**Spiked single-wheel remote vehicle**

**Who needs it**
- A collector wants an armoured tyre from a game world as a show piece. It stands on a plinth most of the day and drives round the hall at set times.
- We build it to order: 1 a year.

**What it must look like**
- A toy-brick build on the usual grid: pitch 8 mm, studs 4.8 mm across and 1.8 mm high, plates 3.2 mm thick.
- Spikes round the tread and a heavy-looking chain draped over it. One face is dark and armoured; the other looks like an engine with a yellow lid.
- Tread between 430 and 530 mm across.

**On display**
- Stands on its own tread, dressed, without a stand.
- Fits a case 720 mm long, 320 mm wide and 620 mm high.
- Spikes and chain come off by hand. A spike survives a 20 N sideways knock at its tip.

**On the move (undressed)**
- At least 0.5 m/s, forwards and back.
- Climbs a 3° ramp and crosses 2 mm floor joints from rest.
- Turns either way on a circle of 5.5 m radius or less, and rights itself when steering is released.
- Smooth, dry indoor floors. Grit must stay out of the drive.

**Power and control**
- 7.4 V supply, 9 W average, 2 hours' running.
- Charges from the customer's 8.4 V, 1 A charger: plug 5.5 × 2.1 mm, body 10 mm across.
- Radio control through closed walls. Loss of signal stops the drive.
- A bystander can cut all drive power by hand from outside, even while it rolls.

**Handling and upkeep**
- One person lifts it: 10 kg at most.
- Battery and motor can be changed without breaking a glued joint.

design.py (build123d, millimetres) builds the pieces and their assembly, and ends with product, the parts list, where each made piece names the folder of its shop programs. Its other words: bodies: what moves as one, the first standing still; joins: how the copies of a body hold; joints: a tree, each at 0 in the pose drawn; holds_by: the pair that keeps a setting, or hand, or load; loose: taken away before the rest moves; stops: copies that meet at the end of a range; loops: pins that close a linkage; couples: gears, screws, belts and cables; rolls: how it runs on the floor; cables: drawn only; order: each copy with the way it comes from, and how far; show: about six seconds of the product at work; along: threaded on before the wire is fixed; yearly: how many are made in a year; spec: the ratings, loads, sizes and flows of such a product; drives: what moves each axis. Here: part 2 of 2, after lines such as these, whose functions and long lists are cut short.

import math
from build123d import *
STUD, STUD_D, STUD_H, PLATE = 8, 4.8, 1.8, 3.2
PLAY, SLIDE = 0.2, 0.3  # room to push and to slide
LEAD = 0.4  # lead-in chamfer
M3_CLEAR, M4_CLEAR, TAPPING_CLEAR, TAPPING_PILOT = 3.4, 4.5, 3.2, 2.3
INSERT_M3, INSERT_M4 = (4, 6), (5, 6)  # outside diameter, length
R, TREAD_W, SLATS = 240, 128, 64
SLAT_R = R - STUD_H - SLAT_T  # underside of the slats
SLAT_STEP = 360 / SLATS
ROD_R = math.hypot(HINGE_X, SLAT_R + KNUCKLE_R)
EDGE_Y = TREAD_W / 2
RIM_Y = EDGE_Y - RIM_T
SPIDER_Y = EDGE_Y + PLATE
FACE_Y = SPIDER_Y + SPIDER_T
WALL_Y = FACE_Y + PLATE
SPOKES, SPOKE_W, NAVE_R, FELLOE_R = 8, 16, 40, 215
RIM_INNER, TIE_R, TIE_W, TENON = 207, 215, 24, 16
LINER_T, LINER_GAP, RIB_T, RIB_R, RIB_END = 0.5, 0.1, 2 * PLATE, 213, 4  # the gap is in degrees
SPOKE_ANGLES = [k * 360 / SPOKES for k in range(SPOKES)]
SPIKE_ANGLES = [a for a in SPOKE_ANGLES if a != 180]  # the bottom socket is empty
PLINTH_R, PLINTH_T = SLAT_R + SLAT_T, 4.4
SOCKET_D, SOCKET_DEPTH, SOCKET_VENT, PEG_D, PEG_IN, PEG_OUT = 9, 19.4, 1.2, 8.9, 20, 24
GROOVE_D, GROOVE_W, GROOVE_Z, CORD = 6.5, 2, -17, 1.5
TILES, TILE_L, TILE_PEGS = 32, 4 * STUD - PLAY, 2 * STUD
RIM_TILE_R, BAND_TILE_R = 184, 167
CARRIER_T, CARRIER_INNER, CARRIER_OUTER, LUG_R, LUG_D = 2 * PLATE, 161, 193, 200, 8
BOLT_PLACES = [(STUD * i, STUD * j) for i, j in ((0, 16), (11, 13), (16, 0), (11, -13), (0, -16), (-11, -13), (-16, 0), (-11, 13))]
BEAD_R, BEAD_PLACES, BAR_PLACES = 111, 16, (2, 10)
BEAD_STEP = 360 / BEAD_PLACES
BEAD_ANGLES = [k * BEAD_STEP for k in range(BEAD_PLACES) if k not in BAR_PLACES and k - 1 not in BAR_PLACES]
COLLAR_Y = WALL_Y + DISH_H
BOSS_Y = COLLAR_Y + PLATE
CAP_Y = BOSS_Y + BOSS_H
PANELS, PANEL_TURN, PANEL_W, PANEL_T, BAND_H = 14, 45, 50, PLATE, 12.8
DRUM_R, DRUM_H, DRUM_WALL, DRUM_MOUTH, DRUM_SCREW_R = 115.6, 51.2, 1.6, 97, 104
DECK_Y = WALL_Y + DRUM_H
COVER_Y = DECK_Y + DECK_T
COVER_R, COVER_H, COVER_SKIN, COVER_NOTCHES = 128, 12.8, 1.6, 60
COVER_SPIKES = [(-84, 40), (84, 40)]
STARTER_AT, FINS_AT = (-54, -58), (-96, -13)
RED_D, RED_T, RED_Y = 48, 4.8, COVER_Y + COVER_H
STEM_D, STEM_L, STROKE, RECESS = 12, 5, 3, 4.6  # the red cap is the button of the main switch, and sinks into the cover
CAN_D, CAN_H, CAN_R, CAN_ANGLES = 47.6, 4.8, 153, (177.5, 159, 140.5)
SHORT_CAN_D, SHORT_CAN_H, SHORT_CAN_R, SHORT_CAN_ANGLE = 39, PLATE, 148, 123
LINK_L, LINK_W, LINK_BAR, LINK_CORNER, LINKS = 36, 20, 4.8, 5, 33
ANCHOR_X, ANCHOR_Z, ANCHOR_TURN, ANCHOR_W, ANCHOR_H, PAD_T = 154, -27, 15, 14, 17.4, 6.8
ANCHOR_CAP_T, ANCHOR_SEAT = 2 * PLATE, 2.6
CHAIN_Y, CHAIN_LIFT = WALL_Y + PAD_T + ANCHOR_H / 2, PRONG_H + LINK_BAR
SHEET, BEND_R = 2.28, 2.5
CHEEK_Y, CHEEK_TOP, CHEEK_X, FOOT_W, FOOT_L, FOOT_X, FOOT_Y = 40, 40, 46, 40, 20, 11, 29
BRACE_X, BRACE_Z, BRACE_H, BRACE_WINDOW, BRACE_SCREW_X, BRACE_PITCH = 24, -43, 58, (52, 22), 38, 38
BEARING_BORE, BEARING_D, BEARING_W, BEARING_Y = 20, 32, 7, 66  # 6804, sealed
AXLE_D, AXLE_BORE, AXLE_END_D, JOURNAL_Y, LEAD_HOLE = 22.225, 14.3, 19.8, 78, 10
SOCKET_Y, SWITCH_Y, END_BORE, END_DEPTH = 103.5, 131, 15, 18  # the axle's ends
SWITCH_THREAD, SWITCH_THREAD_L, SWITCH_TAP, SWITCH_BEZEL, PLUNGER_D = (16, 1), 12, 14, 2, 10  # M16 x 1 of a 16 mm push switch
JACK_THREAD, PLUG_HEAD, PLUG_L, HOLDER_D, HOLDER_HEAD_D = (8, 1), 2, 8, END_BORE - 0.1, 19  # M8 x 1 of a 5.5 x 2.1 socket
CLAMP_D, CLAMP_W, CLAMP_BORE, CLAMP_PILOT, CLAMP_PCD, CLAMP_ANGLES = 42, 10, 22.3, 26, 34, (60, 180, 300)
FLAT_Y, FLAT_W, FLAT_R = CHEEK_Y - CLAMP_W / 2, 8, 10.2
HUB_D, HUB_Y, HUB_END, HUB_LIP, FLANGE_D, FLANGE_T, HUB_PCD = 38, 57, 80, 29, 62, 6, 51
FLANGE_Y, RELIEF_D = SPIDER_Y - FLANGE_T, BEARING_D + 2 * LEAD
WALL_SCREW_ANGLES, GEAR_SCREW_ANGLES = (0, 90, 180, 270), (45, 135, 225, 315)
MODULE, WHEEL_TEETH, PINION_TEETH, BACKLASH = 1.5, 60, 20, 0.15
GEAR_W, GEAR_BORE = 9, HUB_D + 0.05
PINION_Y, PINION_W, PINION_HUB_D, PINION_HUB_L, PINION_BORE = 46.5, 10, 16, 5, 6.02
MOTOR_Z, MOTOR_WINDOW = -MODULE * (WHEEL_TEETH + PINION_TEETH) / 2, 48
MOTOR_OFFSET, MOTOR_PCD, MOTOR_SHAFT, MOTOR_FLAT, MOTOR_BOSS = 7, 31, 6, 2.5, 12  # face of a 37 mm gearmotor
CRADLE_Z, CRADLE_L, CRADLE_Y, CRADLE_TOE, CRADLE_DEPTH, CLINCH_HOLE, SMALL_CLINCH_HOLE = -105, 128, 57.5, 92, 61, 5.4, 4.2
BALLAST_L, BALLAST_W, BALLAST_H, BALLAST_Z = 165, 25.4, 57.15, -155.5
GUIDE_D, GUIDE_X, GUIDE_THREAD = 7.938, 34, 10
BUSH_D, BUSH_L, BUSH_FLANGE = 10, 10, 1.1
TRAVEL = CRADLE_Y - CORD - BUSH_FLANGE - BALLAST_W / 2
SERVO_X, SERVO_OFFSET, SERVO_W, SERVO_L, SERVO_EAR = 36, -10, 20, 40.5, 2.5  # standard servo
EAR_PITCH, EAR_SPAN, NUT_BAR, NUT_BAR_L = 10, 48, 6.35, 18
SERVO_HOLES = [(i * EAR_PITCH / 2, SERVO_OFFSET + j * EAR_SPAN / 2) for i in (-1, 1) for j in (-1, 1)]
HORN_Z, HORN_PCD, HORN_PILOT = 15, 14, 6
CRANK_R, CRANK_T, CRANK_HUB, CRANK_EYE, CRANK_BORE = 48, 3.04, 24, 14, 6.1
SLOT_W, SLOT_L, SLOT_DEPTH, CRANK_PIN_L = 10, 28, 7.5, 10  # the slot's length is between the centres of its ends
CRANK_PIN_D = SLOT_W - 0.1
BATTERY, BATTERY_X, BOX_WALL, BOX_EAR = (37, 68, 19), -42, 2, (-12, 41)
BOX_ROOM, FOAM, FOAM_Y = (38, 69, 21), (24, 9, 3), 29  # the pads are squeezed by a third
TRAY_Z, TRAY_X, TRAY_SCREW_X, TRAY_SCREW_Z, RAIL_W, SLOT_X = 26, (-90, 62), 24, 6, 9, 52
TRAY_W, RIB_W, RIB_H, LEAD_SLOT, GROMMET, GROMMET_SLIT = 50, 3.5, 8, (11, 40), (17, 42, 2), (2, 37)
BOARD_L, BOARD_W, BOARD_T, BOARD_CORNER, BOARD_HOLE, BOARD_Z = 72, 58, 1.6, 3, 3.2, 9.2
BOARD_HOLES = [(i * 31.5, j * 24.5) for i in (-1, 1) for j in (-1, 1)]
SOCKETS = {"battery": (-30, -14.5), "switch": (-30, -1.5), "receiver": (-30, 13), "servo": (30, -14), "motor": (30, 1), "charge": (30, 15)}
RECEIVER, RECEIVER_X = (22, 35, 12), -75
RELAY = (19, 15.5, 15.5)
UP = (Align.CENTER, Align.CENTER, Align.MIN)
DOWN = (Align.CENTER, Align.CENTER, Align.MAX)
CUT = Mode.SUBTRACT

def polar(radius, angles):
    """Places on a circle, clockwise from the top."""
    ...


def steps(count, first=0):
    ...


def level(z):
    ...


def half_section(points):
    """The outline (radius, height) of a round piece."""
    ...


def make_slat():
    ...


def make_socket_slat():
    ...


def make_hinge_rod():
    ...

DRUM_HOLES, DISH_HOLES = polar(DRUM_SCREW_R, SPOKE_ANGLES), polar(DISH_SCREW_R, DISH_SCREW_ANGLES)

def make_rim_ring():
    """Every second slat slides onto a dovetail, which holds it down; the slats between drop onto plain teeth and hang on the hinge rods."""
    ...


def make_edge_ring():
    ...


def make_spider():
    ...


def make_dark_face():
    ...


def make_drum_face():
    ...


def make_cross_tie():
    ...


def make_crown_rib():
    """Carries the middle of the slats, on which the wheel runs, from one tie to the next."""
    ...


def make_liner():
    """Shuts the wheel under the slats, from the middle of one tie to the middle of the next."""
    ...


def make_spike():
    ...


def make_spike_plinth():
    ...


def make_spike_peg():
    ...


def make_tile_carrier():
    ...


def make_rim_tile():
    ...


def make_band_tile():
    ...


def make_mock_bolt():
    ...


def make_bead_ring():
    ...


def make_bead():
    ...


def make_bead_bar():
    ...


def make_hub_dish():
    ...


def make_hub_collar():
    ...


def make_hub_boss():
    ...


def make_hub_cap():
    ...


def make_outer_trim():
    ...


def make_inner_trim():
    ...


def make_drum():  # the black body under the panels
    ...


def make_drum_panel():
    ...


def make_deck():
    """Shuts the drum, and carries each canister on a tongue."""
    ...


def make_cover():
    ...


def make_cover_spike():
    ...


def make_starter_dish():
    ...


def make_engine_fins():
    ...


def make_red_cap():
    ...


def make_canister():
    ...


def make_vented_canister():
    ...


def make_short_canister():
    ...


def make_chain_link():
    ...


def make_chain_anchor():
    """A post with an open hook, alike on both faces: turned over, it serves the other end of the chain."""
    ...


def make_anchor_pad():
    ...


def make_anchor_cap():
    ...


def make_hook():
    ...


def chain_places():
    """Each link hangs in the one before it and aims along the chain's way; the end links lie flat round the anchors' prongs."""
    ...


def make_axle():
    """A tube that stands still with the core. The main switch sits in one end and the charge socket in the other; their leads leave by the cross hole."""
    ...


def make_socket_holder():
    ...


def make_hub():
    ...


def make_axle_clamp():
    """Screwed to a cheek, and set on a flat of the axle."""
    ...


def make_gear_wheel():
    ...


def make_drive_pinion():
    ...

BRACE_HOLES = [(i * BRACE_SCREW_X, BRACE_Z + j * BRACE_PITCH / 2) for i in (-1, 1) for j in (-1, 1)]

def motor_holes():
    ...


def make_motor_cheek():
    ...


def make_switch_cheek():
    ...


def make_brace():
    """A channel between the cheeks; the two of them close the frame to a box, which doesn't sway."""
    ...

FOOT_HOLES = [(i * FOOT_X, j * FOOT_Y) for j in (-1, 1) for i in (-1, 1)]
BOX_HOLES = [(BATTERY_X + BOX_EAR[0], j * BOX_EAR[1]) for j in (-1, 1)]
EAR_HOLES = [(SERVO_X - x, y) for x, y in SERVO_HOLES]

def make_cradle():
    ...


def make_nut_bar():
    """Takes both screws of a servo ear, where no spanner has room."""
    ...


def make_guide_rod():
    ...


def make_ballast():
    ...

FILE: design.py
def make_steering_crank():
    with BuildPart() as part:
        with BuildSketch():
            with BuildLine():
                slant = math.asin((CRANK_HUB - CRANK_EYE) / 2 / CRANK_R)
                (a, b), (c, d) = [(x + size / 2 * math.sin(slant), size / 2 * math.cos(slant)) for x, size in ((0, CRANK_HUB), (CRANK_R, CRANK_EYE))]
                for j in (-1, 1):
                    Line((a, j * b), (c, j * d))
                ThreePointArc((a, b), (-CRANK_HUB / 2, 0), (a, -b))
                ThreePointArc((c, d), (CRANK_R + CRANK_EYE / 2, 0), (c, -d))
            make_face()
        extrude(amount=CRANK_T, dir=(0, 0, 1))
        Hole(CRANK_BORE / 2)
        with Locations(*polar(HORN_PCD / 2, steps(4))):
            Hole(M3_CLEAR / 2)
        with Locations((CRANK_R, 0)):
            Hole(M4_CLEAR / 2)
    return part.part


def make_crank_pin():
    with BuildPart() as part:
        Cylinder(CRANK_PIN_D / 2, CRANK_PIN_L, align=UP)
        chamfer(part.faces().sort_by(Axis.Z)[-1].edges(), 2 * LEAD)
        Hole(2)
    return part.part


def make_battery_box():
    length, width, height = BOX_ROOM
    with BuildPart() as part:
        with BuildSketch():
            RectangleRounded(length + 2 * BOX_WALL, width + 2 * BOX_WALL, 3)
            with Locations((BOX_EAR[0], 0)):
                SlotCenterToCenter(2 * BOX_EAR[1], 9, rotation=90)
        extrude(amount=height + BOX_WALL)
        Box(length, width, height, align=UP, mode=CUT)
        with BuildSketch():
            RectangleRounded(length - 10, width - 22, 4)
        extrude(amount=height + BOX_WALL, mode=CUT)
        with Locations(*[(x - BATTERY_X, y) for x, y in BOX_HOLES]):
            Hole(M3_CLEAR / 2)
    return part.part


def make_board_tray():
    with BuildPart() as part:
        with BuildSketch():
            with Locations((sum(TRAY_X) / 2, 0)):
                RectangleRounded(TRAY_X[1] - TRAY_X[0], TRAY_W, 6)
            RectangleRounded(BOARD_L + 2, 2 * CHEEK_Y, 3)
            with GridLocations(2 * SLOT_X, 0, 2, 1):  # the leads and their plugs come up here
                RectangleRounded(*LEAD_SLOT, 4, mode=CUT)
            RectangleRounded(44, 36, 6, mode=CUT)
        extrude(amount=PLATE)
        with GridLocations(0, 2 * CHEEK_Y - RAIL_W, 1, 2):
            Box(2 * TRAY_SCREW_X + 12, RAIL_W, 2 * TRAY_SCREW_Z, align=UP)
        with Locations(*[(RECEIVER_X, j * (TRAY_W - RIB_W) / 2) for j in (-1, 1)]):  # ribs carry the receiver past the slot
            Box(BOARD_HOLES[0][0] - RECEIVER_X, RIB_W, RIB_H, align=(Align.MIN, Align.CENTER, Align.MIN))
        with Locations((RECEIVER_X, 0, PLATE)):
            Box(RECEIVER[0] + 4, RECEIVER[1] + 4, 4, align=UP)
            Box(RECEIVER[0] + 2 * PLAY, RECEIVER[1] + 2 * PLAY, 4, align=UP, mode=CUT)
        with Locations(*BOARD_HOLES):
            Cylinder(4, BOARD_Z, align=UP)
        with Locations(level(BOARD_Z)), Locations(*BOARD_HOLES):
            Hole(INSERT_M3[0] / 2, INSERT_M3[1] + 1.6)
        with Locations(*[Plane((i * TRAY_SCREW_X, j * CHEEK_Y, TRAY_SCREW_Z), z_dir=(0, j, 0)) for i in (-1, 1) for j in (-1, 1)]):
            Hole(INSERT_M3[0] / 2, INSERT_M3[1] + 1.4)
    return part.part


def make_lead_grommet():
    """Its lips let a plug through and then grip the leads."""
    with BuildPart() as part:
        with BuildSketch():
            RectangleRounded(*GROMMET[:2], 2)
            SlotOverall(*GROMMET_SLIT[::-1], rotation=90, mode=CUT)
        extrude(amount=GROMMET[2])
    return part.part


def make_control_board():
    with BuildPart() as part:
        with BuildSketch():
            RectangleRounded(BOARD_L, BOARD_W, BOARD_CORNER)
            with Locations(*BOARD_HOLES):
                Circle(BOARD_HOLE / 2, mode=CUT)
        extrude(amount=BOARD_T)
    return part.part


# ---------------------------------------------------------------- bought units
MOTOR_L, MOTOR_PLUG = 68, (22, -62)  # the socket on its encoder: how far out, how far back
MOTOR_CAN, CUT_OUT, CUT_OUT_Z = 17.4, (7, 3.6, 15), -36  # radius of its can; the thermal cut-out that lies under it
SERVO_BACK, SWITCH_BACK = -29.5, -30


def make_gearmotor():
    with BuildPart() as part:
        with Locations((0, MOTOR_OFFSET)):
            Cylinder(18.5, 24, align=DOWN)
            Cylinder(MOTOR_CAN, 55, align=DOWN)
            Cylinder(12, 57, align=DOWN)
        with Locations((0, MOTOR_OFFSET, -57)):
            Cylinder(17, MOTOR_L - 57, align=DOWN)
        with Locations((MOTOR_PLUG[0] - 4, MOTOR_OFFSET, MOTOR_PLUG[1])):
            Box(8, 16, 6)
        Cylinder(MOTOR_BOSS / 2, 6, align=UP)
        with Locations(*motor_holes()):
            Hole(1.5, 5)
        with Locations(level(6)):
            Hole(MOTOR_SHAFT / 2 + 0.03, 18)
    return part.part


def make_motor_cut_out():
    with BuildPart() as part:
        with Locations((0, -MOTOR_CAN - 1)):
            Box(*CUT_OUT)
        Hole(MOTOR_CAN)  # its bed of adhesive
    return part.part


def make_gearmotor_shaft():
    with BuildPart() as part:
        with Locations(level(-12)):
            Cylinder(MOTOR_SHAFT / 2, 33.5, align=UP)
        with Locations((MOTOR_FLAT, 0, 6.5)):
            Box(2, MOTOR_SHAFT, 15, align=(Align.MIN, Align.CENTER, Align.MIN), mode=CUT)
    return part.part


def make_servo():
    with BuildPart() as part:
        with Locations((0, SERVO_OFFSET, SERVO_BACK)):
            Box(SERVO_W, SERVO_L, 37, align=UP)
        fillet(part.edges().filter_by(Axis.Z), 1.5)
        with Locations((0, SERVO_OFFSET)):
            Box(SERVO_W - 1, 54.5, SERVO_EAR, align=DOWN)
        Cylinder(6.5, 9.5, align=UP)
        with Locations(*SERVO_HOLES):
            Hole(M3_CLEAR / 2, SERVO_EAR)
        Cylinder(3.03, 9.5, align=UP, mode=CUT)
    return part.part


def make_servo_horn():
    section = half_section([(0, 0), (3, 0), (3, 9.7), (4.5, 9.7), (4.5, HORN_Z - 3.5), (10, HORN_Z - 3.5), (10, HORN_Z), (HORN_PILOT / 2, HORN_Z), (HORN_PILOT / 2, HORN_Z + 2), (0, HORN_Z + 2)])
    with BuildPart() as part:
        revolve(section, Axis.Z)
        with Locations(level(HORN_Z)), Locations(*polar(HORN_PCD / 2, steps(4))):
            Hole(1.5, 3.5)
    return part.part


def make_battery():
    with BuildPart() as part:
        Box(*BATTERY, align=UP)
        fillet(part.edges().filter_by(Axis.Y), 6)
    return part.part


def make_battery_pad():
    with BuildPart() as part:
        Box(*FOAM, align=DOWN)
    return part.part


def make_receiver():
    with BuildPart() as part:
        Box(*RECEIVER, align=UP)
        fillet(part.edges().filter_by(Axis.Z), 2)
    return part.part


def make_relay():
    with BuildPart() as part:
        Box(*RELAY, align=UP)
    return part.part


def make_main_switch():
    thread, body = SWITCH_THREAD[0] / 2, AXLE_BORE / 2 - 0.5
    section = half_section([(0, SWITCH_BACK), (body, SWITCH_BACK), (body, -SWITCH_THREAD_L), (thread, -SWITCH_THREAD_L), (thread, 0), (thread + 1, 0), (thread + 1, SWITCH_BEZEL), (0, SWITCH_BEZEL)])
    with BuildPart() as part:
        revolve(section, Axis.Z)
        with Locations(level(-STROKE)):
            Cylinder(PLUNGER_D / 2 + 0.05, SWITCH_THREAD_L, mode=CUT)
    return part.part


PLUNGER_TOP, PLUNGER_STUD = RED_Y - STEM_L - SWITCH_Y, 5.5


def make_switch_plunger():
    with BuildPart() as part:
        with Locations(level(PLUNGER_TOP)):
            Cylinder(PLUNGER_D / 2, PLUNGER_TOP + SWITCH_THREAD_L / 2, align=DOWN)
            Cylinder(2, PLUNGER_STUD, align=UP)
    return part.part


def make_charge_socket():
    section = half_section([(0, -13), (3.25, -13), (3.25, -8), (4, -8), (4, 0), (5, 0), (5, 2), (2.8, 2), (2.8, -7), (1, -7), (1, 1), (0, 1)])
    with BuildPart() as part:
        revolve(section, Axis.Z)
    return part.part


# ---------------------------------------------------------------- standard parts
def sleeve(outside, bore, z0, z1):
    with BuildPart() as part:
        with Locations(level(z0)):
            Cylinder(outside / 2, z1 - z0, align=UP)
        Hole(bore / 2)
    return part.part


def screw(d, length, head, key):
    """head: its outline from the shank outward and up; key: the socket's width across flats."""
    section = half_section([(0, -length), (0.39 * d, -length), (d / 2, 0.12 * d - length), *head, (0, head[-1][1])])
    with BuildPart() as part:
        revolve(section, Axis.Z)
        with BuildSketch(level(head[-1][1])):
            RegularPolygon(key / 2, 6, major_radius=False)
        extrude(amount=-0.35 * d, mode=CUT)
    return part.part


def cap_screw(length):
    return screw(3, length, [(1.5, 0), (2.75, 0), (2.75, 2.7), (2.5, 3)], 2.5)


def button_screw(d, length):
    return screw(d, length, [(d / 2, 0), (0.95 * d, 0), (0.95 * d, 0.08 * d), (0.86 * d, 0.22 * d), (0.42 * d, 0.55 * d)], d / 2 + 0.5)


def sunk_screw(length):
    return screw(3, length, [(1.5, -1.86), (3.36, 0)], 2)


def set_screw(d, length):
    return screw(d, length, [(d / 2, 0)], d / 2)


def tapping_screw(length):
    section = half_section([(0, -length), (0.3, -length), (1.45, 2.3 - length), (1.45, 0), (2.75, 0), (2.75, 1.4), (1.8, 2.4), (0, 2.4)])
    with BuildPart() as part:
        revolve(section, Axis.Z)
        with Locations(level(2.4)), PolarLocations(0, 2, angular_range=180):
            Box(3, 0.7, 1.3, align=DOWN, mode=CUT)
    return part.part


def nut(d, flats, height):
    with BuildPart() as part:
        with BuildSketch():
            RegularPolygon(flats / 2, 6, major_radius=False)
            Circle(d / 2, mode=CUT)
        extrude(amount=height)
    return part.part


def flanged(bore, shank, length, flange, thickness):
    section = half_section([(bore / 2, -length), (shank / 2, -length), (shank / 2, 0), (flange / 2, 0), (flange / 2, thickness), (bore / 2, thickness)])
    with BuildPart() as part:
        revolve(section, Axis.Z)
    return part.part


def o_ring(bore):
    with BuildPart() as part:
        Torus((bore + CORD) / 2, CORD / 2)
    return part.part


# ---------------------------------------------------------------- places
AXLE = Pos(0, 0, R)
DARK = AXLE * Rot(90, 0, 0)  # z points out of the dark face, y up
DRUM = AXLE * Rot(0, 0, 180) * Rot(90, 0, 0)  # z points out of the drum face, y up
SIDES = (DARK, DRUM)
FLIP = Rot(0, 180, 0)
CRADLE = AXLE * Pos(0, 0, CRADLE_Z)
SERVO = CRADLE * Pos(SERVO_X, 0, 0) * FLIP
MOTOR = DARK * Pos(0, MOTOR_Z, CHEEK_Y)
PINION = DARK * Pos(0, MOTOR_Z, PINION_Y + PINION_HUB_L) * Rot(0, 0, 180 / PINION_TEETH)
BALLAST = AXLE * Pos(0, 0, BALLAST_Z)
TRAY = AXLE * Pos(0, 0, TRAY_Z)
BRACES = [AXLE * Rot(0, 0, a) * Plane((BRACE_X, 0, BRACE_Z), (0, 1, 0), (1, 0, 0)).location for a in (0, 180)]
SLAT_ANGLES = [a for a in steps(SLATS) if a not in SPOKE_ANGLES]


def on(side, height, angle=0, radius=0):
    """On a face: so far from the middle plane, turned clockwise from the top, and so far from the axle."""
    return side * Rot(0, 0, -angle) * Pos(0, radius, height)


def on_tread(angle, radius):
    return AXLE * Rot(0, angle, 0) * Pos(0, 0, radius)


def outward(angle):
    return [math.sin(math.radians(angle)), 0, math.cos(math.radians(angle))]


def each(part, places):
    return [place * part for place in places]


if __name__ == "__main__":
    edge_ring = make_edge_ring()
    insert, clinch_nut = sleeve(INSERT_M3[0], 3, -INSERT_M3[1], 0), flanged(4, CLINCH_HOLE, 0.9, 7.9, 2)
    guides = [(side, i * GUIDE_X) for side in SIDES for i in (-1, 1)]
    anchors = [DRUM * Pos(i * ANCHOR_X, ANCHOR_Z, WALL_Y) for i in (1, -1)]
    assembly = Compound(children=[
        CRADLE * make_cradle(),  # Cradle-1
        on(DARK, CHEEK_Y) * make_motor_cheek(),  # Motor cheek-1
        on(DRUM, CHEEK_Y) * make_switch_cheek(),  # Switch cheek-1
        *each(clinch_nut, [CRADLE * Pos(x, y, SHEET) for x, y in FOOT_HOLES]),  # Clinch nut
        *each(button_screw(4, 8), [CRADLE * Pos(x, y, -SHEET) * FLIP for x, y in FOOT_HOLES]),  # Foot screw
        *each(make_brace(), BRACES),  # Brace
        *each(clinch_nut, [side * Pos(x, z, CHEEK_Y - SHEET) * FLIP for side in SIDES for x, z in BRACE_HOLES]),  # Brace nut
        *each(button_screw(4, 8), [side * Pos(x, z, CHEEK_Y + SHEET) for side in SIDES for x, z in BRACE_HOLES]),  # Brace screw
        *each(make_axle_clamp(), [on(side, CHEEK_Y - CLAMP_W) for side in SIDES]),  # Axle clamp
        *each(button_screw(3, 8), [on(side, CHEEK_Y + SHEET, a, CLAMP_PCD / 2) for side in SIDES for a in CLAMP_ANGLES]),  # Clamp screw
        *each(set_screw(4, 10), [on(side, FLAT_Y, 0, FLAT_R + 10) * Rot(-90, 0, 0) for side in SIDES]),  # Axle set screw
        *each(sleeve(BEARING_D, 24.4, 0, BEARING_W), [on(side, BEARING_Y) for side in SIDES]),  # Bearing outer ring
        *each(sleeve(23.8, BEARING_BORE, 0, BEARING_W), [on(side, BEARING_Y) for side in SIDES]),  # Bearing inner ring
        MOTOR * make_gearmotor(),  # Gearmotor-1
        MOTOR * Rot(0, 0, 180 / PINION_TEETH) * make_gearmotor_shaft(),  # Gearmotor shaft-1
        MOTOR * Pos(0, MOTOR_OFFSET, CUT_OUT_Z) * make_motor_cut_out(),  # Motor cut-out-1
        *each(button_screw(3, 6), [MOTOR * Pos(x, y, SHEET) for x, y in motor_holes()]),  # Motor screw
        PINION * make_drive_pinion(),  # Drive pinion-1
        PINION * Pos(MOTOR_FLAT + 5, 0, -PINION_HUB_L / 2) * Rot(0, 90, 0) * set_screw(3, 5),  # Set screw-1
        DARK * make_axle(),  # Axle-1
        *each(flanged(7.5, LEAD_HOLE, 4.5, 12, 1), [on_tread(a, AXLE_D / 2) for a in (90, 270)]),  # Lead bush
        *each(make_hub(), SIDES),  # Hub
        on(DARK, FLANGE_Y - GEAR_W) * make_gear_wheel(),  # Gear wheel-1
        *each(cap_screw(14), [on(DARK, FLANGE_Y - GEAR_W, a, HUB_PCD / 2) * FLIP for a in GEAR_SCREW_ANGLES]),  # Gear screw
        SERVO * make_servo(),  # Servo-1
        SERVO * make_servo_horn(),  # Servo horn-1
        *each(cap_screw(10), [CRADLE * Pos(x, y, SERVO_EAR) for x, y in EAR_HOLES]),  # Servo screw
        *each(make_nut_bar(), [CRADLE * Pos(SERVO_X, SERVO_OFFSET + j * EAR_SPAN / 2, -SHEET - NUT_BAR / 2) for j in (-1, 1)]),  # Nut bar
        SERVO * Pos(0, 0, HORN_Z) * make_steering_crank(),  # Steering crank-1
        *each(button_screw(3, 6), [SERVO * Pos(x, y, HORN_Z + CRANK_T) for x, y in polar(HORN_PCD / 2, steps(4))]),  # Horn screw
        SERVO * Pos(CRANK_R, 0, HORN_Z + CRANK_T) * make_crank_pin(),  # Crank pin-1
        SERVO * Pos(CRANK_R, 0, HORN_Z) * FLIP * button_screw(4, 10),  # Pin screw-1
        *each(make_guide_rod(), [BALLAST * Pos(i * GUIDE_X, 0, 0) * Rot(90, 0, 0) for i in (-1, 1)]),  # Guide rod
        *each(button_screw(4, 10), [side * Pos(x, BALLAST_Z, CRADLE_Y + SHEET) for side, x in guides]),  # Rod screw
        *each(o_ring(7.5), [side * Pos(x, BALLAST_Z, CRADLE_Y - CORD / 2) for side, x in guides]),  # Buffer
        BALLAST * make_ballast(),  # Ballast-1
        *each(flanged(8, BUSH_D, BUSH_L - BUSH_FLANGE, 15, BUSH_FLANGE), [side * Pos(x, BALLAST_Z, BALLAST_W / 2) for side, x in guides]),  # Bush
        CRADLE * Pos(BATTERY_X, 0, 0) * make_battery(),  # Battery-1
        CRADLE * Pos(BATTERY_X, 0, 0) * make_battery_box(),  # Battery box-1
        *each(make_battery_pad(), [CRADLE * Pos(BATTERY_X, j * FOAM_Y, BOX_ROOM[2]) for j in (-1, 1)]),  # Battery pad
        *each(cap_screw(30), [CRADLE * Pos(x, y, BOX_ROOM[2] + BOX_WALL) for x, y in BOX_HOLES]),  # Box screw
        *each(flanged(3, SMALL_CLINCH_HOLE, 0.9, 6.3, 1.5), [CRADLE * Pos(x, y, -SHEET) * FLIP for x, y in BOX_HOLES]),  # Box nut
        on(DRUM, SWITCH_Y) * make_main_switch(),  # Main switch-1
        on(DRUM, SWITCH_Y) * make_switch_plunger(),  # Switch plunger-1
        on(DARK, SOCKET_Y) * make_socket_holder(),  # Socket holder-1
        on(DARK, SOCKET_Y + PLUG_HEAD) * make_charge_socket(),  # Charge socket-1
        TRAY * make_board_tray(),  # Board tray-1
        *each(insert, [side * Pos(i * TRAY_SCREW_X, TRAY_Z + TRAY_SCREW_Z, CHEEK_Y) for side in SIDES for i in (-1, 1)] + [TRAY * Pos(x, y, BOARD_Z) for x, y in BOARD_HOLES]),  # Tray insert
        *each(button_screw(3, 8), [side * Pos(i * TRAY_SCREW_X, TRAY_Z + TRAY_SCREW_Z, CHEEK_Y + SHEET) for side in SIDES for i in (-1, 1)]),  # Tray screw
        *each(make_lead_grommet(), [TRAY * Pos(i * SLOT_X, 0, PLATE) for i in (-1, 1)]),  # Lead grommet
        TRAY * Pos(0, 0, BOARD_Z) * make_control_board(),  # Control board-1
        *each(button_screw(3, 6), [TRAY * Pos(x, y, BOARD_Z + BOARD_T) for x, y in BOARD_HOLES]),  # Board screw
        TRAY * Pos(RECEIVER_X, 0, PLATE) * make_receiver(),  # Receiver-1
        TRAY * Pos(0, 0, BOARD_Z + BOARD_T) * make_relay(),  # Relay-1
        *each(make_rim_ring(), [on(side, RIM_Y) for side in SIDES]),  # Rim ring
        *each(make_cross_tie(), [on_tread(a, RIM_INNER) for a in SPOKE_ANGLES]),  # Cross tie
        *each(make_crown_rib(), [on(DARK, -RIB_T / 2, a) for a in SPOKE_ANGLES]),  # Crown rib
        *each(make_liner(), [on(DARK, 0, a + LINER_GAP / 2) for a in SPOKE_ANGLES]),  # Liner
        *each(insert, [on(side, EDGE_Y, a, TIE_R) for side in SIDES for a in SPOKE_ANGLES]),  # Tie insert
        on(DARK, EDGE_Y) * edge_ring,  # Dark edge ring-1
        on(DRUM, EDGE_Y) * edge_ring,  # Pale edge ring-1
        *each(make_spider(), [on(side, SPIDER_Y) for side in SIDES]),  # Spider
        on(DARK, FACE_Y) * make_dark_face(),  # Dark face-1
        on(DRUM, FACE_Y) * make_drum_face(),  # Drum face-1
        *each(sunk_screw(20), [on(side, WALL_Y, a, TIE_R) for side in SIDES for a in SPOKE_ANGLES]),  # Wall screw
        *each(button_screw(4, 12), [on(side, FACE_Y, a, HUB_PCD / 2) for side in SIDES for a in WALL_SCREW_ANGLES]),  # Hub screw
        *each(make_slat(), [on_tread(a, SLAT_R) for a in SLAT_ANGLES]),  # Slat
        *each(make_socket_slat(), [on_tread(a, SLAT_R) for a in SPOKE_ANGLES]),  # Socket slat
        *each(make_hinge_rod(), [on(DARK, 0, a, ROD_R) for a in steps(SLATS, SLAT_STEP / 2)]),  # Hinge rod
        *each(make_spike(), [on_tread(a, PLINTH_R + PLINTH_T) for a in SPIKE_ANGLES]),  # Spike
        *each(make_spike_plinth(), [on_tread(a, PLINTH_R) for a in SPIKE_ANGLES]),  # Spike plinth
        *each(make_spike_peg(), [on_tread(a, PLINTH_R) for a in SPIKE_ANGLES]),  # Spike peg
        *each(o_ring(GROOVE_D), [on_tread(a, PLINTH_R + GROOVE_Z) for a in SPIKE_ANGLES]),  # Peg ring
        on(DARK, WALL_Y) * make_tile_carrier(),  # Tile carrier-1
        *each(tapping_screw(16), [on(DARK, WALL_Y + CARRIER_T, a, LUG_R) for a in SPOKE_ANGLES]),  # Carrier screw
        *each(make_rim_tile(), [on(DARK, WALL_Y + CARRIER_T, a, RIM_TILE_R) for a in steps(TILES)]),  # Rim tile
        *each(make_band_tile(), [on(DARK, WALL_Y + CARRIER_T, a, BAND_TILE_R) for a in steps(TILES)]),  # Band tile
        *each(make_mock_bolt(), [DARK * Pos(x, y, WALL_Y) for x, y in BOLT_PLACES]),  # Mock bolt
        on(DARK, WALL_Y) * make_bead_ring(),  # Bead ring-1
        *each(make_bead(), [on(DARK, WALL_Y + PLATE, a, BEAD_R) for a in BEAD_ANGLES]),  # Bead
        *each(make_bead_bar(), [on(DARK, WALL_Y + PLATE, (k + 0.5) * BEAD_STEP) for k in BAR_PLACES]),  # Bead bar
        on(DARK, WALL_Y) * make_hub_dish(),  # Hub dish-1
        *each(insert, [DARK * Pos(x, y, WALL_Y) * FLIP for x, y in DISH_HOLES]),  # Dish insert
        *each(sunk_screw(16), [DARK * Pos(x, y, SPIDER_Y) * FLIP for x, y in DISH_HOLES]),  # Dish screw
        on(DARK, COLLAR_Y) * make_hub_collar(),  # Hub collar-1
        on(DARK, BOSS_Y) * make_hub_boss(),  # Hub boss-1
        on(DARK, CAP_Y) * make_hub_cap(),  # Hub cap-1
        *each(make_outer_trim(), [on(DRUM, WALL_Y, a) for a in steps(4)]),  # Outer trim
        *each(make_inner_trim(), [on(DRUM, WALL_Y, a) for a in steps(4)]),  # Inner trim
        on(DRUM, WALL_Y) * make_drum(),  # Drum-1
        *each(insert, [DRUM * Pos(x, y, WALL_Y) * FLIP for x, y in DRUM_HOLES]),  # Drum insert
        *each(sunk_screw(16), [DRUM * Pos(x, y, SPIDER_Y) * FLIP for x, y in DRUM_HOLES]),  # Drum screw
        *each(make_drum_panel(), [on(DRUM, WALL_Y, a, DRUM_R) * Rot(-90, 0, 0) * Rot(0, 0, 180) for a in steps(PANELS, PANEL_TURN)]),  # Drum panel
        on(DRUM, DECK_Y) * make_deck(),  # Deck-1
        on(DRUM, COVER_Y) * make_cover(),  # Cover-1
        *each(make_cover_spike(), [DRUM * Pos(x, y, COVER_Y + COVER_H) for x, y in COVER_SPIKES]),  # Cover spike
        DRUM * Pos(*STARTER_AT, COVER_Y) * make_starter_dish(),  # Starter dish-1
        DRUM * Pos(*FINS_AT, COVER_Y) * make_engine_fins(),  # Engine fins-1
        *each(tapping_screw(9.5), [DRUM * Pos(x, y, COVER_Y + COVER_H - PLATE) * FLIP for x, y in COVER_SPIKES] + [DRUM * Pos(x, y, DECK_Y) * FLIP for x, y in (STARTER_AT, FINS_AT)]),  # Lid screw
        on(DRUM, RED_Y) * make_red_cap(),  # Red cap-1
        on(DRUM, RED_Y - STEM_L) * FLIP * sleeve(INSERT_M4[0], 4, -INSERT_M4[1], 0),  # Cap insert-1
        *each(make_canister(), [on(DRUM, COVER_Y, a, CAN_R) for a in CAN_ANGLES[::2]]),  # Canister
        on(DRUM, COVER_Y, CAN_ANGLES[1], CAN_R) * make_vented_canister(),  # Vented canister-1
        on(DRUM, COVER_Y, SHORT_CAN_ANGLE, SHORT_CAN_R) * make_short_canister(),  # Short canister-1
        anchors[0] * make_hook(),  # Hook-1
        anchors[1] * make_anchor_pad(),  # Anchor pad-1
        *each(make_chain_anchor(), [place * Pos(0, 0, PAD_T + ANCHOR_H / 2) * Rot(0, 0, ANCHOR_TURN) * Rot(0, a, 0) for place, a in zip(anchors, steps(2))]),  # Chain anchor
        *each(make_anchor_cap(), [place * Pos(0, 0, PAD_T + ANCHOR_H) for place in anchors]),  # Anchor cap
        *each(button_screw(3, 35), [place * Pos(0, 0, PAD_T + ANCHOR_H + ANCHOR_SEAT) for place in anchors]),  # Anchor screw
        *each(nut(3, 5.5, 4), [place * Pos(0, 0, -PLATE) * FLIP for place in anchors]),  # Anchor nut
        *each(make_chain_link(), chain_places()),  # Chain link
    ])


def copies(name, count, first=1):
    return [f"{name}-{k}" for k in range(first, first + count)]


def made(name, material, finish, **more):
    return {name: {"folder": name.lower().replace(" ", "_"), "material": material, "finish": finish, **more}}


def tapped(d, places, z0, z1, pitch=None):
    return [{"male": False, "d": d, "pitch": pitch or {3: 0.5, 4: 0.7}[d], "from": [x, y, z0], "to": [x, y, z1]} for x, y in places]


def put(names, way=None, travel=30, **more):
    return {"put": [names] if isinstance(names, str) else names, **({"from": way, "travel": travel} if way else {}), **more}


def lead(d, finish, *points):
    """A lead on the core, through places (from the axle) with its direction at each."""
    return {"d": d, "finish": finish, "through": [["core", [x, y, z + R], way] for (x, y, z), way in points]}


def over_tray(socket, pin=0, rise=11):
    """From a socket on the board, over its edge and down through the tray's slot."""
    x, y = SOCKETS[socket][0], SOCKETS[socket][1] + pin
    side, top = math.copysign(1, x), TRAY_Z + BOARD_Z + BOARD_T
    return [((x, y, top), TOP), ((x, y, top + rise), TOP), (((x + side * SLOT_X) / 2, y, top + rise + 11), [side, 0, 0]), ((side * SLOT_X, y, top + rise), BELOW), ((side * SLOT_X, y, TRAY_Z - 10), BELOW)]


TOP, BELOW, FRONT, BACK = [0, 0, 1], [0, 0, -1], [0, -1, 0], [0, 1, 0]  # FRONT is the dark side
BLACK, CHARCOAL, DARK_GREY, GREY, PALE = "#1b1c1e plastic", "#34383c plastic", "#585d63 plastic", "#868d96 plastic", "#c6cad0 plastic"
YELLOW, RED, TAUPE = "#f7e11e plastic", "#ee5a1c plastic", "#9c8d88 plastic"
GEARMOTOR = "DC gear motor 37 mm, 7.2 V, 90:1, 75 rpm, 0.55 N m, 1 A, stall 3.2 A, with Hall encoder"
SERVO_UNIT = "standard position servo 7.4 V, metal gears, stall 1.5 N m at 2 A, with aluminium disc horn"
SWITCH_UNIT = "latching push switch 16 mm, changeover, 10 A 24 V DC, IP65, with M4 stud for its button"
SERVO_LEAD_Z, MOTOR_FOOT_Z = CRADLE_Z - SERVO_BACK - 6, MOTOR_Z + MOTOR_OFFSET - MOTOR_CAN
SPIKES = range(1, len(SPIKE_ANGLES) + 1)
SLAT_COPIES = [name for _, name in sorted(zip(SLAT_ANGLES + SPOKE_ANGLES, copies("Slat", len(SLAT_ANGLES)) + copies("Socket slat", SPOKES)))]
CHAIN, RODS = copies("Chain link", LINKS), copies("Hinge rod", SLATS)
CANISTERS = ["Canister-1", "Canister-2", "Vented canister-1", "Short canister-1"]
TRIMS = copies("Outer trim", 4) + copies("Inner trim", 4)
TILE_COPIES = copies("Rim tile", TILES) + copies("Band tile", TILES)
BEADS = copies("Bead", len(BEAD_ANGLES)) + copies("Bead bar", 2)
BRACE_NUTS = {1: (3, 4, 5, 6), 2: (1, 2, 7, 8)}

product = {
    "name": "Spiked single-wheel remote vehicle",
    "yearly": 1,
    "pieces": {
        **made("Slat", "ABS", BLACK), **made("Socket slat", "ABS", BLACK), **made("Hinge rod", "acetal (POM)", "#dfe2e6 plastic"),
        **made("Rim ring", "ABS", BLACK), **made("Spider", "ABS", BLACK), **made("Cross tie", "ABS", BLACK), **made("Crown rib", "ABS", BLACK), **made("Liner", "ABS", BLACK),
        **made("Dark edge ring", "ABS", BLACK, folder="edge_ring"), **made("Pale edge ring", "ABS", PALE, folder="edge_ring"),
        **made("Dark face", "ABS", BLACK), **made("Drum face", "ABS", BLACK),
        **made("Spike", "ABS", PALE), **made("Spike plinth", "ABS", BLACK), **made("Spike peg", "aluminium 6061-T6", "aluminium"),
        **made("Tile carrier", "ABS", BLACK), **made("Rim tile", "ABS", PALE), **made("Band tile", "ABS", PALE), **made("Mock bolt", "ABS", PALE),
        **made("Bead ring", "ABS", "#4d4543 plastic"), **made("Bead", "ABS", PALE), **made("Bead bar", "ABS", PALE),
        **made("Hub dish", "ABS", "#666c74 plastic"), **made("Hub collar", "ABS", "#9aa0a7 plastic"), **made("Hub boss", "ABS", BLACK), **made("Hub cap", "ABS", CHARCOAL),
        **made("Outer trim", "ABS", PALE), **made("Inner trim", "ABS", "white plastic"),
        **made("Drum", "ABS", CHARCOAL), **made("Drum panel", "ABS", GREY), **made("Deck", "ABS", CHARCOAL), **made("Cover", "ABS", YELLOW),
        **made("Cover spike", "ABS", PALE), **made("Starter dish", "ABS", PALE), **made("Engine fins", "ABS", PALE), **made("Red cap", "ABS", RED),
        **made("Canister", "ABS", TAUPE), **made("Vented canister", "ABS", TAUPE), **made("Short canister", "ABS", TAUPE),
        **made("Chain link", "PA12", DARK_GREY), **made("Chain anchor", "ABS", DARK_GREY), **made("Anchor cap", "ABS", DARK_GREY), **made("Hook", "ABS", DARK_GREY),
        **made("Anchor pad", "ABS", DARK_GREY),
        **made("Axle", "aluminium 6061-T6", "aluminium", threads=tapped(SWITCH_THREAD[0], [(0, 0)], -SWITCH_Y, SWITCH_TAP - SWITCH_Y, SWITCH_THREAD[1])),
        **made("Hub", "aluminium 6061-T6", "aluminium"), **made("Axle clamp", "aluminium 6061-T6", "aluminium"), **made("Socket holder", "aluminium 6061-T6", "aluminium"),
        **made("Gear wheel", "acetal (POM)", BLACK), **made("Drive pinion", "brass C360", "brass"),
        **made("Steering crank", "aluminium 5052-H32", "aluminium"), **made("Crank pin", "brass C360", "brass"), **made("Brace", "aluminium 5052-H32", "aluminium"),
        **made("Motor cheek", "aluminium 5052-H32", "aluminium"), **made("Switch cheek", "aluminium 5052-H32", "aluminium"), **made("Cradle", "aluminium 5052-H32", "aluminium"),
        **made("Nut bar", "aluminium 6061-T6", "aluminium"), **made("Guide rod", "hardened shaft steel", "chrome"), **made("Ballast", "mild steel S235", "zinc steel"),
        **made("Battery box", "ABS", RED), **made("Board tray", "ABS", RED), **made("Lead grommet", "rubber", "black rubber"), **made("Control board", "FR4", "green plastic"),
        "Gearmotor": {"bought": GEARMOTOR, "material": "steel", "finish": "zinc steel", "grams": 195, "threads": tapped(3, motor_holes(), 0, -5)},
        "Gearmotor shaft": {"bought": GEARMOTOR, "material": "steel", "finish": "steel", "grams": 8},
        "Motor cut-out": {"bought": "bimetal thermal cut-out 80 C, 5 A, normally closed", "finish": "white plastic", "grams": 2},
        "Servo": {"bought": SERVO_UNIT, "finish": BLACK, "grams": 55},

        "Servo horn": {"bought": SERVO_UNIT, "material": "aluminium", "finish": "aluminium", "grams": 5, "threads": tapped(3, polar(HORN_PCD / 2, steps(4)), HORN_Z, HORN_Z - 3.5)},
        "Battery": {"bought": "Li-ion battery pack 2S 18650, 7.4 V 3.4 Ah, 8 A, with protection, balancer and thermistor", "finish": "blue plastic", "grams": 106},
        "Receiver": {"bought": "radio receiver 2.4 GHz, 2 channels, 5 V 30 mA, with fail-safe and built-in aerial", "finish": BLACK, "grams": 7},
        "Relay": {"bought": "board relay, changeover, 5 A 24 V DC, coil 5 V 80 mA", "finish": BLACK, "grams": 10},
        "Main switch": {"bought": SWITCH_UNIT, "finish": "stainless steel", "grams": 14,
                        "threads": [{"male": True, "d": SWITCH_THREAD[0], "pitch": SWITCH_THREAD[1], "from": [0, 0, 0], "to": [0, 0, -SWITCH_THREAD_L]}]},
        "Switch plunger": {"bought": SWITCH_UNIT, "finish": "stainless steel", "grams": 3,
                           "threads": [{"male": True, "d": 4, "pitch": 0.7, "from": [0, 0, PLUNGER_TOP], "to": [0, 0, PLUNGER_TOP + PLUNGER_STUD]}]},
        "Charge socket": {"bought": "JACK 5.5x2.1"},
        "Bearing outer ring": {"bought": "BEARING 6804"},
        "Bearing inner ring": {"bought": "BEARING 6804"},
        "Bush": {"bought": "flanged polymer plain bush 8 x 10 x 10", "material": "acetal (POM)", "finish": DARK_GREY, "grams": 0.6},
        "Lead bush": {"bought": "nylon cable bush for a 10 mm hole", "material": "PA6", "finish": BLACK, "grams": 0.3},
        "Buffer": {"bought": "ORING 7.5x1.5"},
        "Peg ring": {"bought": "ORING 6.5x1.5"},
        **{name: {"bought": "CLINCH M4"} for name in ("Clinch nut", "Brace nut")},
        "Box nut": {"bought": "CLINCH M3"},
        **{name: {"bought": "INSERT M3x6"} for name in ("Tie insert", "Tray insert", "Dish insert", "Drum insert")},
        "Cap insert": {"bought": "INSERT M4x6"},
        "Anchor nut": {"bought": "ISO10511 M3"},
        "Battery pad": {"bought": "self-adhesive foam pad 24 x 9 x 3", "material": "foam", "finish": "black rubber", "grams": 0.1},
        "Wall screw": {"bought": "ISO10642 M3x20", "finish": "blackened steel"},
        "Carrier screw": {"bought": "TAPPING 2.9x16", "finish": "blackened steel"},
        **{name: {"bought": size} for name, size in (
            ("Foot screw", "ISO7380 M4x8"), ("Brace screw", "ISO7380 M4x8"), ("Rod screw", "ISO7380 M4x10"), ("Pin screw", "ISO7380 M4x10"), ("Hub screw", "ISO7380 M4x12"),
            ("Clamp screw", "ISO7380 M3x8"), ("Tray screw", "ISO7380 M3x8"), ("Horn screw", "ISO7380 M3x6"), ("Motor screw", "ISO7380 M3x6"), ("Board screw", "ISO7380 M3x6"),
            ("Anchor screw", "ISO7380 M3x35"), ("Servo screw", "ISO4762 M3x10"), ("Gear screw", "ISO4762 M3x14"), ("Box screw", "ISO4762 M3x30"), ("Set screw", "ISO4026 M3x5"),
            ("Axle set screw", "ISO4026 M4x10"), ("Drum screw", "ISO10642 M3x16"), ("Dish screw", "ISO10642 M3x16"), ("Lid screw", "TAPPING 2.9x9.5"))},
    },
    "bodies": {
        "core": ["Cradle-1"],
        "wheel": ["Gear wheel-1", "Dark edge ring-1", "Pale edge ring-1", "Dark face-1", "Drum face-1", "Tile carrier-1", "Bead ring-1", "Hub dish-1", "Hub collar-1",
                  "Hub boss-1", "Hub cap-1", "Drum-1", "Deck-1", "Cover-1", "Starter dish-1", "Engine fins-1", "Hook-1", "Anchor pad-1",
                  *SLAT_COPIES, *RODS, *CANISTERS, *TRIMS, *TILE_COPIES, *BEADS, *copies("Drum panel", PANELS), *copies("Tie insert", 2 * SPOKES), *copies("Wall screw", 2 * SPOKES),
                  *[c for name in ("Cross tie", "Crown rib", "Liner", "Hub screw", "Carrier screw", "Drum insert", "Drum screw", "Mock bolt") for c in copies(name, 8)],
                  *[c for name in ("Gear screw", "Dish insert", "Dish screw", "Lid screw") for c in copies(name, 4)],
                  *[c for name in ("Hub", "Bearing outer ring", "Rim ring", "Spider", "Cover spike", "Chain anchor", "Anchor cap", "Anchor screw", "Anchor nut") for c in copies(name, 2)]],
        "button": ["Red cap-1", "Cap insert-1", "Switch plunger-1"],
        "motor shaft": ["Gearmotor shaft-1", "Drive pinion-1", "Set screw-1"],
        "ballast": ["Ballast-1", *copies("Bush", 4)],
        "servo output": ["Servo horn-1", "Steering crank-1", "Crank pin-1", "Pin screw-1", *copies("Horn screw", 4)],
        "chain": CHAIN,
        **{f"spike {k}": [f"Spike-{k}", f"Spike plinth-{k}", f"Spike peg-{k}", f"Peg ring-{k}"] for k in SPIKES},
    },
    # Glue is solvent between ABS pieces, which also seals the liners; epoxy on the spike pegs, the socket's holder and the cut-out; double-sided tape under receiver, grommets and pads; solder under the relay.
    "joins": [
        *[[c, "Motor cheek-1" if k < 2 else "Switch cheek-1", "press"] for k, c in enumerate(copies("Clinch nut", 4))],
        *[[f"Brace nut-{k}", f"Brace-{brace}", "press"] for brace, nuts in BRACE_NUTS.items() for k in nuts],
        *[[c, "Cradle-1", "press"] for c in copies("Box nut", 2)],
        *[[f"Bearing outer ring-{k}", f"Hub-{k}", "press"] for k in (1, 2)],
        *[[c, "Ballast-1", "press"] for c in copies("Bush", 4)],
        *[[c, "Axle-1", "press"] for c in copies("Lead bush", 2)],
        *[[c, "Board tray-1", "press"] for c in copies("Tray insert", 8)],
        *[[c, "Hub dish-1", "press"] for c in copies("Dish insert", 4)],
        *[[c, "Drum-1", "press"] for c in copies("Drum insert", SPOKES)],
        *[[f"Tie insert-{k + 1}", f"Cross tie-{k + 1}", "press"] for k in range(SPOKES)],
        *[[f"Tie insert-{SPOKES + k + 1}", f"Cross tie-{-k % SPOKES + 1}", "press"] for k in range(SPOKES)],
        *[[f"{name}-{k + 1}", f"Cross tie-{(k + step) % SPOKES + 1}", "glue"] for name in ("Crown rib", "Liner") for k in range(SPOKES) for step in (0, 1)],
        *[[f"Liner-{k + 1}", f"Crown rib-{k + 1}", "glue"] for k in range(SPOKES)],
        ["Cap insert-1", "Red cap-1", "press"], ["Socket holder-1", "Axle-1", "glue"], ["Motor cut-out-1", "Gearmotor-1", "glue"], ["Receiver-1", "Board tray-1", "glue"], ["Relay-1", "Control board-1", "glue"],
        ["Hub collar-1", "Hub dish-1", "glue"], ["Hub boss-1", "Hub collar-1", "glue"], ["Hub cap-1", "Hub boss-1", "glue"],
        *[[c, "Deck-1", "glue"] for c in CANISTERS + ["Cover-1", "Drum-1"]],
        *[[f"{name}-{k}", f"Spike-{k}", "glue"] for k in SPIKES for name in ("Spike peg", "Spike plinth")],
        *[[c, "Tile carrier-1", "glue"] for c in TILE_COPIES],
        *[[c, "Dark face-1", "glue"] for c in copies("Mock bolt", 8) + ["Bead ring-1"]],
        *[[c, "Bead ring-1", "glue"] for c in BEADS],
        *[[c, "Drum face-1", "glue"] for c in TRIMS + ["Hook-1", "Anchor pad-1"]], ["Hook-1", "Outer trim-2", "glue"],
        ["Chain anchor-1", "Hook-1", "glue"], ["Chain anchor-2", "Anchor pad-1", "glue"],
        *[[c, "Battery box-1", "glue"] for c in copies("Battery pad", 2)],
        *[[c, "Board tray-1", "glue"] for c in copies("Lead grommet", 2)],
        *[[c, "Drum-1", "glue"] for c in copies("Drum panel", PANELS)],
        *[[a, b, "linked"] for a, b in zip(CHAIN, CHAIN[1:])],
    ],
    "joints": [
        {"name": "drive", "type": "hinge", "on": "core", "moves": "wheel", "at": [0, 0, R], "axis": BACK},
        {"name": "motor", "type": "hinge", "on": "core", "moves": "motor shaft", "at": [0, -CHEEK_Y, R + MOTOR_Z], "axis": BACK},
        {"name": "steer", "type": "slide", "on": "core", "moves": "ballast", "at": [0, 0, R + BALLAST_Z], "axis": BACK, "range": [-TRAVEL, TRAVEL]},
        {"name": "servo", "type": "hinge", "on": "core", "moves": "servo output", "at": [SERVO_X, 0, R + CRADLE_Z], "axis": BELOW},
        {"name": "button", "type": "slide", "on": "core", "moves": "button", "at": [0, SWITCH_Y, R], "axis": FRONT, "range": [0, STROKE], "holds_by": ["Main switch-1", "Switch plunger-1"]},
        # Chain and spikes dress the standing wheel, and are taken off by hand before it runs
        {"name": "chain", "type": "slide", "on": "wheel", "moves": "chain", "at": [0, CHAIN_Y, R + ANCHOR_Z], "axis": outward(ANCHOR_TURN), "range": [0, CHAIN_LIFT], "loose": True},
        *[{"name": f"spike {k}", "type": "slide", "on": "wheel", "moves": f"spike {k}", "at": list(on_tread(a, SLAT_R).position), "axis": outward(a), "range": [0, PEG_OUT + 6], "loose": True,
           "holds_by": [f"Peg ring-{k}", f"Cross tie-{SPOKE_ANGLES.index(a) + 1}"]} for k, a in zip(SPIKES, SPIKE_ANGLES)],
    ],
    "stops": [{"joint": "steer", "at": -TRAVEL, "between": ["Bush-1", "Buffer-1"]}, {"joint": "steer", "at": TRAVEL, "between": ["Bush-3", "Buffer-3"]}],
    "couples": [
        {"follows": "motor", "drive": "drive", "ratio": -WHEEL_TEETH / PINION_TEETH, "between": ["Drive pinion-1", "Gear wheel-1"]},
    ],
    "loops": [{"between": ["ballast", "servo output"], "type": "slot", "along": [1, 0, 0], "at": [SERVO_X - CRANK_R, 0, R + BALLAST_Z + BALLAST_H / 2], "axis": TOP}],
    # The hanging core gives 3.5 N m at most, so the motor is held to 1.7 A, which is 2.7 N m at the wheel and swings the core by 50 degrees.
    "drives": [
        {"joint": "drive", "by": ["Gearmotor-1", "Gearmotor shaft-1"], "rated": 1.5, "peak": 2.7, "speed": 150, "brake": False},
        {"joint": "steer", "by": ["Servo-1", "Servo horn-1"], "rated": 10, "peak": 30, "speed": 80, "brake": False},
    ],
    # It rolls on without end once the chain is lifted off its prongs and the spikes are drawn.
    "rolls": {"along": [1, 0, 0], "wheels": [["drive", *SLAT_COPIES]], "driven_by": "drive"},
    # Rails: 7.4 V from the pack, 3.9 A at peak, through J1 (XT30), the 4 A fuse F1 and the main switch (J2, three poles). Its button is the red cap, which cuts both drives from outside.
    # Switched off, it joins the pack to the charge socket (J6) in the dark hub, through the 1.5 A fuse F2: the charger gives 8.4 V 1 A, and the socket is dead while the drives are live.
    # 5 V, 0.2 A from U1 for the receiver and the relay K1; 3.3 V, 0.05 A from U5 for the controller U2, the inertial sensor U4 and the encoder.
    # Gearmotor: bridge Q1 to Q4 (6 A), with 0.6 us of dead time ahead of its drivers U3 and U6 and a limit of 1.7 A.
    # Six-core lead on J3, with the encoder's supply and its two channels to U2. It has no brake: the bridge shorts it.
    # Without power, K1 takes the motor off the bridge and shorts it. The charge line, live when the main switch is off, turns off the coil's transistor, so a turning motor can't hold K1 in.
    # U2 lets the motor go after 2 s of stall; behind that, the cut-out on its can lies in series with a brush and opens at 80 C.
    # Servo: 7.4 V, 2 A at stall, pulses from U2, three-core lead on J4. Receiver: four-core lead on J5; without its pulses U2 stops the motor, and it starts it only from a centred stick.
    "cables": [
        *[lead(2.2, colour, *over_tray("battery", pin), ((-SLOT_X, SOCKETS["battery"][1] + pin, CRADLE_Z + BATTERY[2]), BELOW)) for colour, pin in (("black rubber", -2.5), ("red rubber", 2.5))],
        *[lead(1.8, colour, *over_tray("switch", 4 * pin), ((-32, 0, -2.2 * pin), [1, 0, 0]), ((-AXLE_D / 2, 0, -2.2 * pin), [1, 0, 0]), ((0, 12, -2.2 * pin), BACK),
               ((0, SWITCH_Y + SWITCH_BACK, -2.2 * pin), BACK)) for colour, pin in (("red rubber", -1), ("orange rubber", 0), ("yellow rubber", 1))],
        lead(2.5, "grey rubber", *over_tray("receiver")[:3], ((-58, 12, 50), [-1, 0, -0.6]), ((RECEIVER_X + 6, 12, TRAY_Z + PLATE + RECEIVER[2]), [-0.6, 0, -1])),
        lead(2.5, "orange rubber", *over_tray("servo"), ((SLOT_X + 2, -6, -40), BELOW), ((SLOT_X, 18, -70), [-0.4, 0.6, -1]), ((SERVO_X + 4, 22, SERVO_LEAD_Z), [-1, -0.6, 0]),
             ((SERVO_X, SERVO_OFFSET + SERVO_L / 2, SERVO_LEAD_Z), FRONT)),
        lead(3.5, "black rubber", *over_tray("motor"), ((48, 6, -25), [-0.2, 0.3, -1]), ((MOTOR_PLUG[0], -CHEEK_Y - MOTOR_PLUG[1], MOTOR_Z + MOTOR_OFFSET), [-1, 0, 0])),
        *[lead(1.2, "white rubber", ((x, CUT_OUT[2] / 2 - CHEEK_Y - CUT_OUT_Z, MOTOR_FOOT_Z - 1.5), BACK), ((x, 10, MOTOR_FOOT_Z - 2), BACK),
               ((x, 16, MOTOR_FOOT_Z + 4), TOP), ((x, 16, MOTOR_FOOT_Z + 5.4), TOP)) for x in (-2, 2)],
        lead(2.5, "black rubber", *over_tray("charge"), ((32, 3, 0), [-1, -0.3, 0]), ((AXLE_D / 2, 0, 0), [-1, 0, 0]), ((0, -12, 0), FRONT), ((0, 13 - SOCKET_Y - PLUG_HEAD, 0), FRONT)),
    ],
    "order": [
        {"group": "carriage", "steps": [
            put("Ballast-1"), put(copies("Bush", 2), FRONT), put(copies("Bush", 2, 3), BACK),
            put(copies("Guide rod", 2), BACK, 100), put(copies("Buffer", 2), FRONT), put(copies("Buffer", 2, 3), BACK)]},
        {"group": "motor side", "steps": [
            put("Motor cheek-1"), put(copies("Clinch nut", 2), TOP), put("Axle clamp-1", BACK), put(copies("Clamp screw", 3), FRONT),
            put(["Gearmotor-1", "Gearmotor shaft-1"], BACK), put(copies("Motor screw", 6), FRONT), put("Motor cut-out-1", BELOW, 10),
            put("Drive pinion-1", FRONT), put("Set screw-1", outward(90 - 180 / PINION_TEETH))]},
        {"group": "switch side", "steps": [put("Switch cheek-1"), put(copies("Clinch nut", 2, 3), TOP), put("Axle clamp-2", FRONT), put(copies("Clamp screw", 3, 4), BACK)]},
        *[{"group": f"brace {brace}", "steps": [put(f"Brace-{brace}"), *[put(f"Brace nut-{k}", BACK if k <= 4 else FRONT, 10) for k in nuts]]} for brace, nuts in BRACE_NUTS.items()],
        {"group": "charge end", "steps": [put("Socket holder-1"), put("Charge socket-1", FRONT)]},
        {"group": "crank", "steps": [put("Steering crank-1"), put("Crank pin-1", BELOW), put("Pin screw-1", TOP)]},
        {"group": "drive hub", "steps": [put("Hub-1"), put(["Bearing outer ring-1", "Bearing inner ring-1"], BACK), put("Gear wheel-1", BACK), put(copies("Gear screw", 4), BACK)]},
        {"group": "idle hub", "steps": [put("Hub-2"), put(["Bearing outer ring-2", "Bearing inner ring-2"], FRONT)]},
        {"group": "board", "steps": [put("Control board-1"), put("Relay-1", TOP)]},
        {"group": "electronics", "steps": [
            put("Board tray-1"), put(copies("Tray insert", 2), FRONT), put(copies("Tray insert", 2, 3), BACK), put(copies("Tray insert", 4, 5), TOP),
            put("@board", TOP), put(["Receiver-1", *copies("Lead grommet", 2)], TOP), put(copies("Board screw", 4), TOP)]},
        {"group": "battery clamp", "steps": [put("Battery box-1"), put(copies("Battery pad", 2), BELOW)]},
        {"group": "pendulum", "steps": [
            put("Cradle-1"), put(copies("Box nut", 2), BELOW, 65), put(["Servo-1", "Servo horn-1"], TOP), put(copies("Nut bar", 2), BELOW, 65), put(copies("Servo screw", 4), TOP),
            put("@crank", BELOW, 55), put(copies("Horn screw", 4), BELOW, 55),
            put("Battery-1", TOP), put("@battery clamp", TOP), put(copies("Box screw", 2), TOP, 35),
            put("@motor side", TOP, 60), put(copies("Foot screw", 2), BELOW, 65), put("@brace 1", outward(90), 50), put("@brace 2", outward(270), 50), put(copies("Brace screw", 4), FRONT),
            put("@switch side", BACK, 60), put(copies("Brace screw", 4, 5), BACK), put(copies("Foot screw", 2, 3), BELOW, 65),
            put("Axle-1", BACK, 170), put(copies("Axle set screw", 2), TOP), put("Lead bush-1", outward(90)), put("Lead bush-2", outward(270)),
            put(["Main switch-1", "Switch plunger-1"], BACK, 40), put("@charge end", FRONT),
            put("@carriage", BELOW, 60), put(copies("Rod screw", 2), FRONT), put(copies("Rod screw", 2, 3), BACK),
            put("@electronics", TOP), put(copies("Tray screw", 2), FRONT), put(copies("Tray screw", 2, 3), BACK)]},
        {"group": "dish", "steps": [put("Hub dish-1"), put(copies("Dish insert", 4), BACK), put("Hub collar-1", FRONT), put("Hub boss-1", FRONT), put("Hub cap-1", FRONT)]},
        {"group": "dark wall", "steps": [
            put("Spider-1"), put("@drive hub", BACK), put(copies("Hub screw", 4), FRONT), put("Dark face-1", FRONT), put("@dish", FRONT), put(copies("Dish screw", 4), BACK),
            put("Tile carrier-1", FRONT), put(copies("Carrier screw", SPOKES), FRONT), put(TILE_COPIES, FRONT, 10), put(copies("Mock bolt", 8) + ["Bead ring-1"], FRONT), put(BEADS, FRONT)]},
        {"group": "trimmed face", "steps": [
            put("Drum face-1"), put(TRIMS[::2], BACK), put(TRIMS[1::2], BACK), put(["Hook-1", "Anchor pad-1"], BACK), put(copies("Chain anchor", 2), BACK), put(copies("Anchor cap", 2), BACK),
            put(copies("Anchor screw", 2), BACK, 40), put(copies("Anchor nut", 2), FRONT)]},
        {"group": "yellow cover", "steps": [put("Cover-1"), put(copies("Cover spike", 2), BACK), put(copies("Lid screw", 2), FRONT)]},
        {"group": "lid", "steps": [
            put("Deck-1"), put(["Starter dish-1", "Engine fins-1"], BACK), put(copies("Lid screw", 2, 3), FRONT), put("@yellow cover", BACK), put(CANISTERS, BACK)]},
        {"group": "engine drum", "steps": [
            put("Drum-1"), put(copies("Drum insert", SPOKES), FRONT), *[put(c, outward(-a)) for c, a in zip(copies("Drum panel", PANELS), steps(PANELS, PANEL_TURN))], put("@lid", BACK)]},
        {"group": "drum wall", "steps": [
            put("Spider-2"), put("@idle hub", FRONT), put(copies("Hub screw", 4, 5), BACK), put("@trimmed face", BACK), put("@engine drum", BACK, 40), put(copies("Drum screw", SPOKES), FRONT)]},
        {"group": "button cap", "steps": [put("Red cap-1"), put("Cap insert-1", FRONT)]},
        *[{"group": f"spike {k} with peg", "steps": [
            put(f"Spike-{k}"), *[put(f"{name}-{k}", outward(a + 180)) for name in ("Spike peg", "Spike plinth", "Peg ring")]]} for k, a in zip(SPIKES, SPIKE_ANGLES)],
        put("Rim ring-1"), put(copies("Cross tie", SPOKES), BACK), put(copies("Tie insert", SPOKES), FRONT), put(copies("Tie insert", SPOKES, SPOKES + 1), BACK),
        put("Rim ring-2", BACK), *[put(f"{name}-{k + 1}", outward(a + 180 / SPOKES), 25) for name in ("Crown rib", "Liner") for k, a in enumerate(SPOKE_ANGLES)],
        put("Dark edge ring-1", FRONT), put("@dark wall", FRONT, 40), put(copies("Wall screw", SPOKES), FRONT),
        # Each slat between the dovetailed ones is laid on at the top of the wheel, and pinned at once by its two rods
        put(SLAT_COPIES[::2], BACK, 135), *[step for k in range(1, SLATS, 2) for step in (put(SLAT_COPIES[k], outward(k * SLAT_STEP), 15), put(RODS[k - 1:k + 1], BACK, 135))],
        put("@pendulum", BACK, 180), put("Pale edge ring-1", BACK), put("@drum wall", BACK, 90), put(copies("Wall screw", SPOKES, SPOKES + 1), BACK), put("@button cap", BACK),
        *[put(f"@spike {k} with peg", outward(a), 40) for k, a in zip(SPIKES, SPIKE_ANGLES)],
        *[put(c, in_place="opened") for c in CHAIN],
    ],
    "show": [
        {"move": {"chain": CHAIN_LIFT, **{f"spike {k}": PEG_OUT + 6 for k in SPIKES}}, "seconds": 0.6},
        {"move": {"button": STROKE}, "seconds": 0.2},
        {"move": {"button": 0}, "seconds": 0.2},
        {"move": {"drive": 180, "steer": TRAVEL}, "seconds": 1.4},
        {"move": {"drive": 360, "steer": -TRAVEL}, "seconds": 1.4},
        {"move": {"drive": 0, "steer": 0}, "seconds": 2.5},
        {"move": {"chain": 0, **{f"spike {k}": 0 for k in SPIKES}}, "seconds": 0.5},
    ],
    "spec": {"grams": 8000, "volts": 7.4, "watts": 9, "run_hours": 2},
}
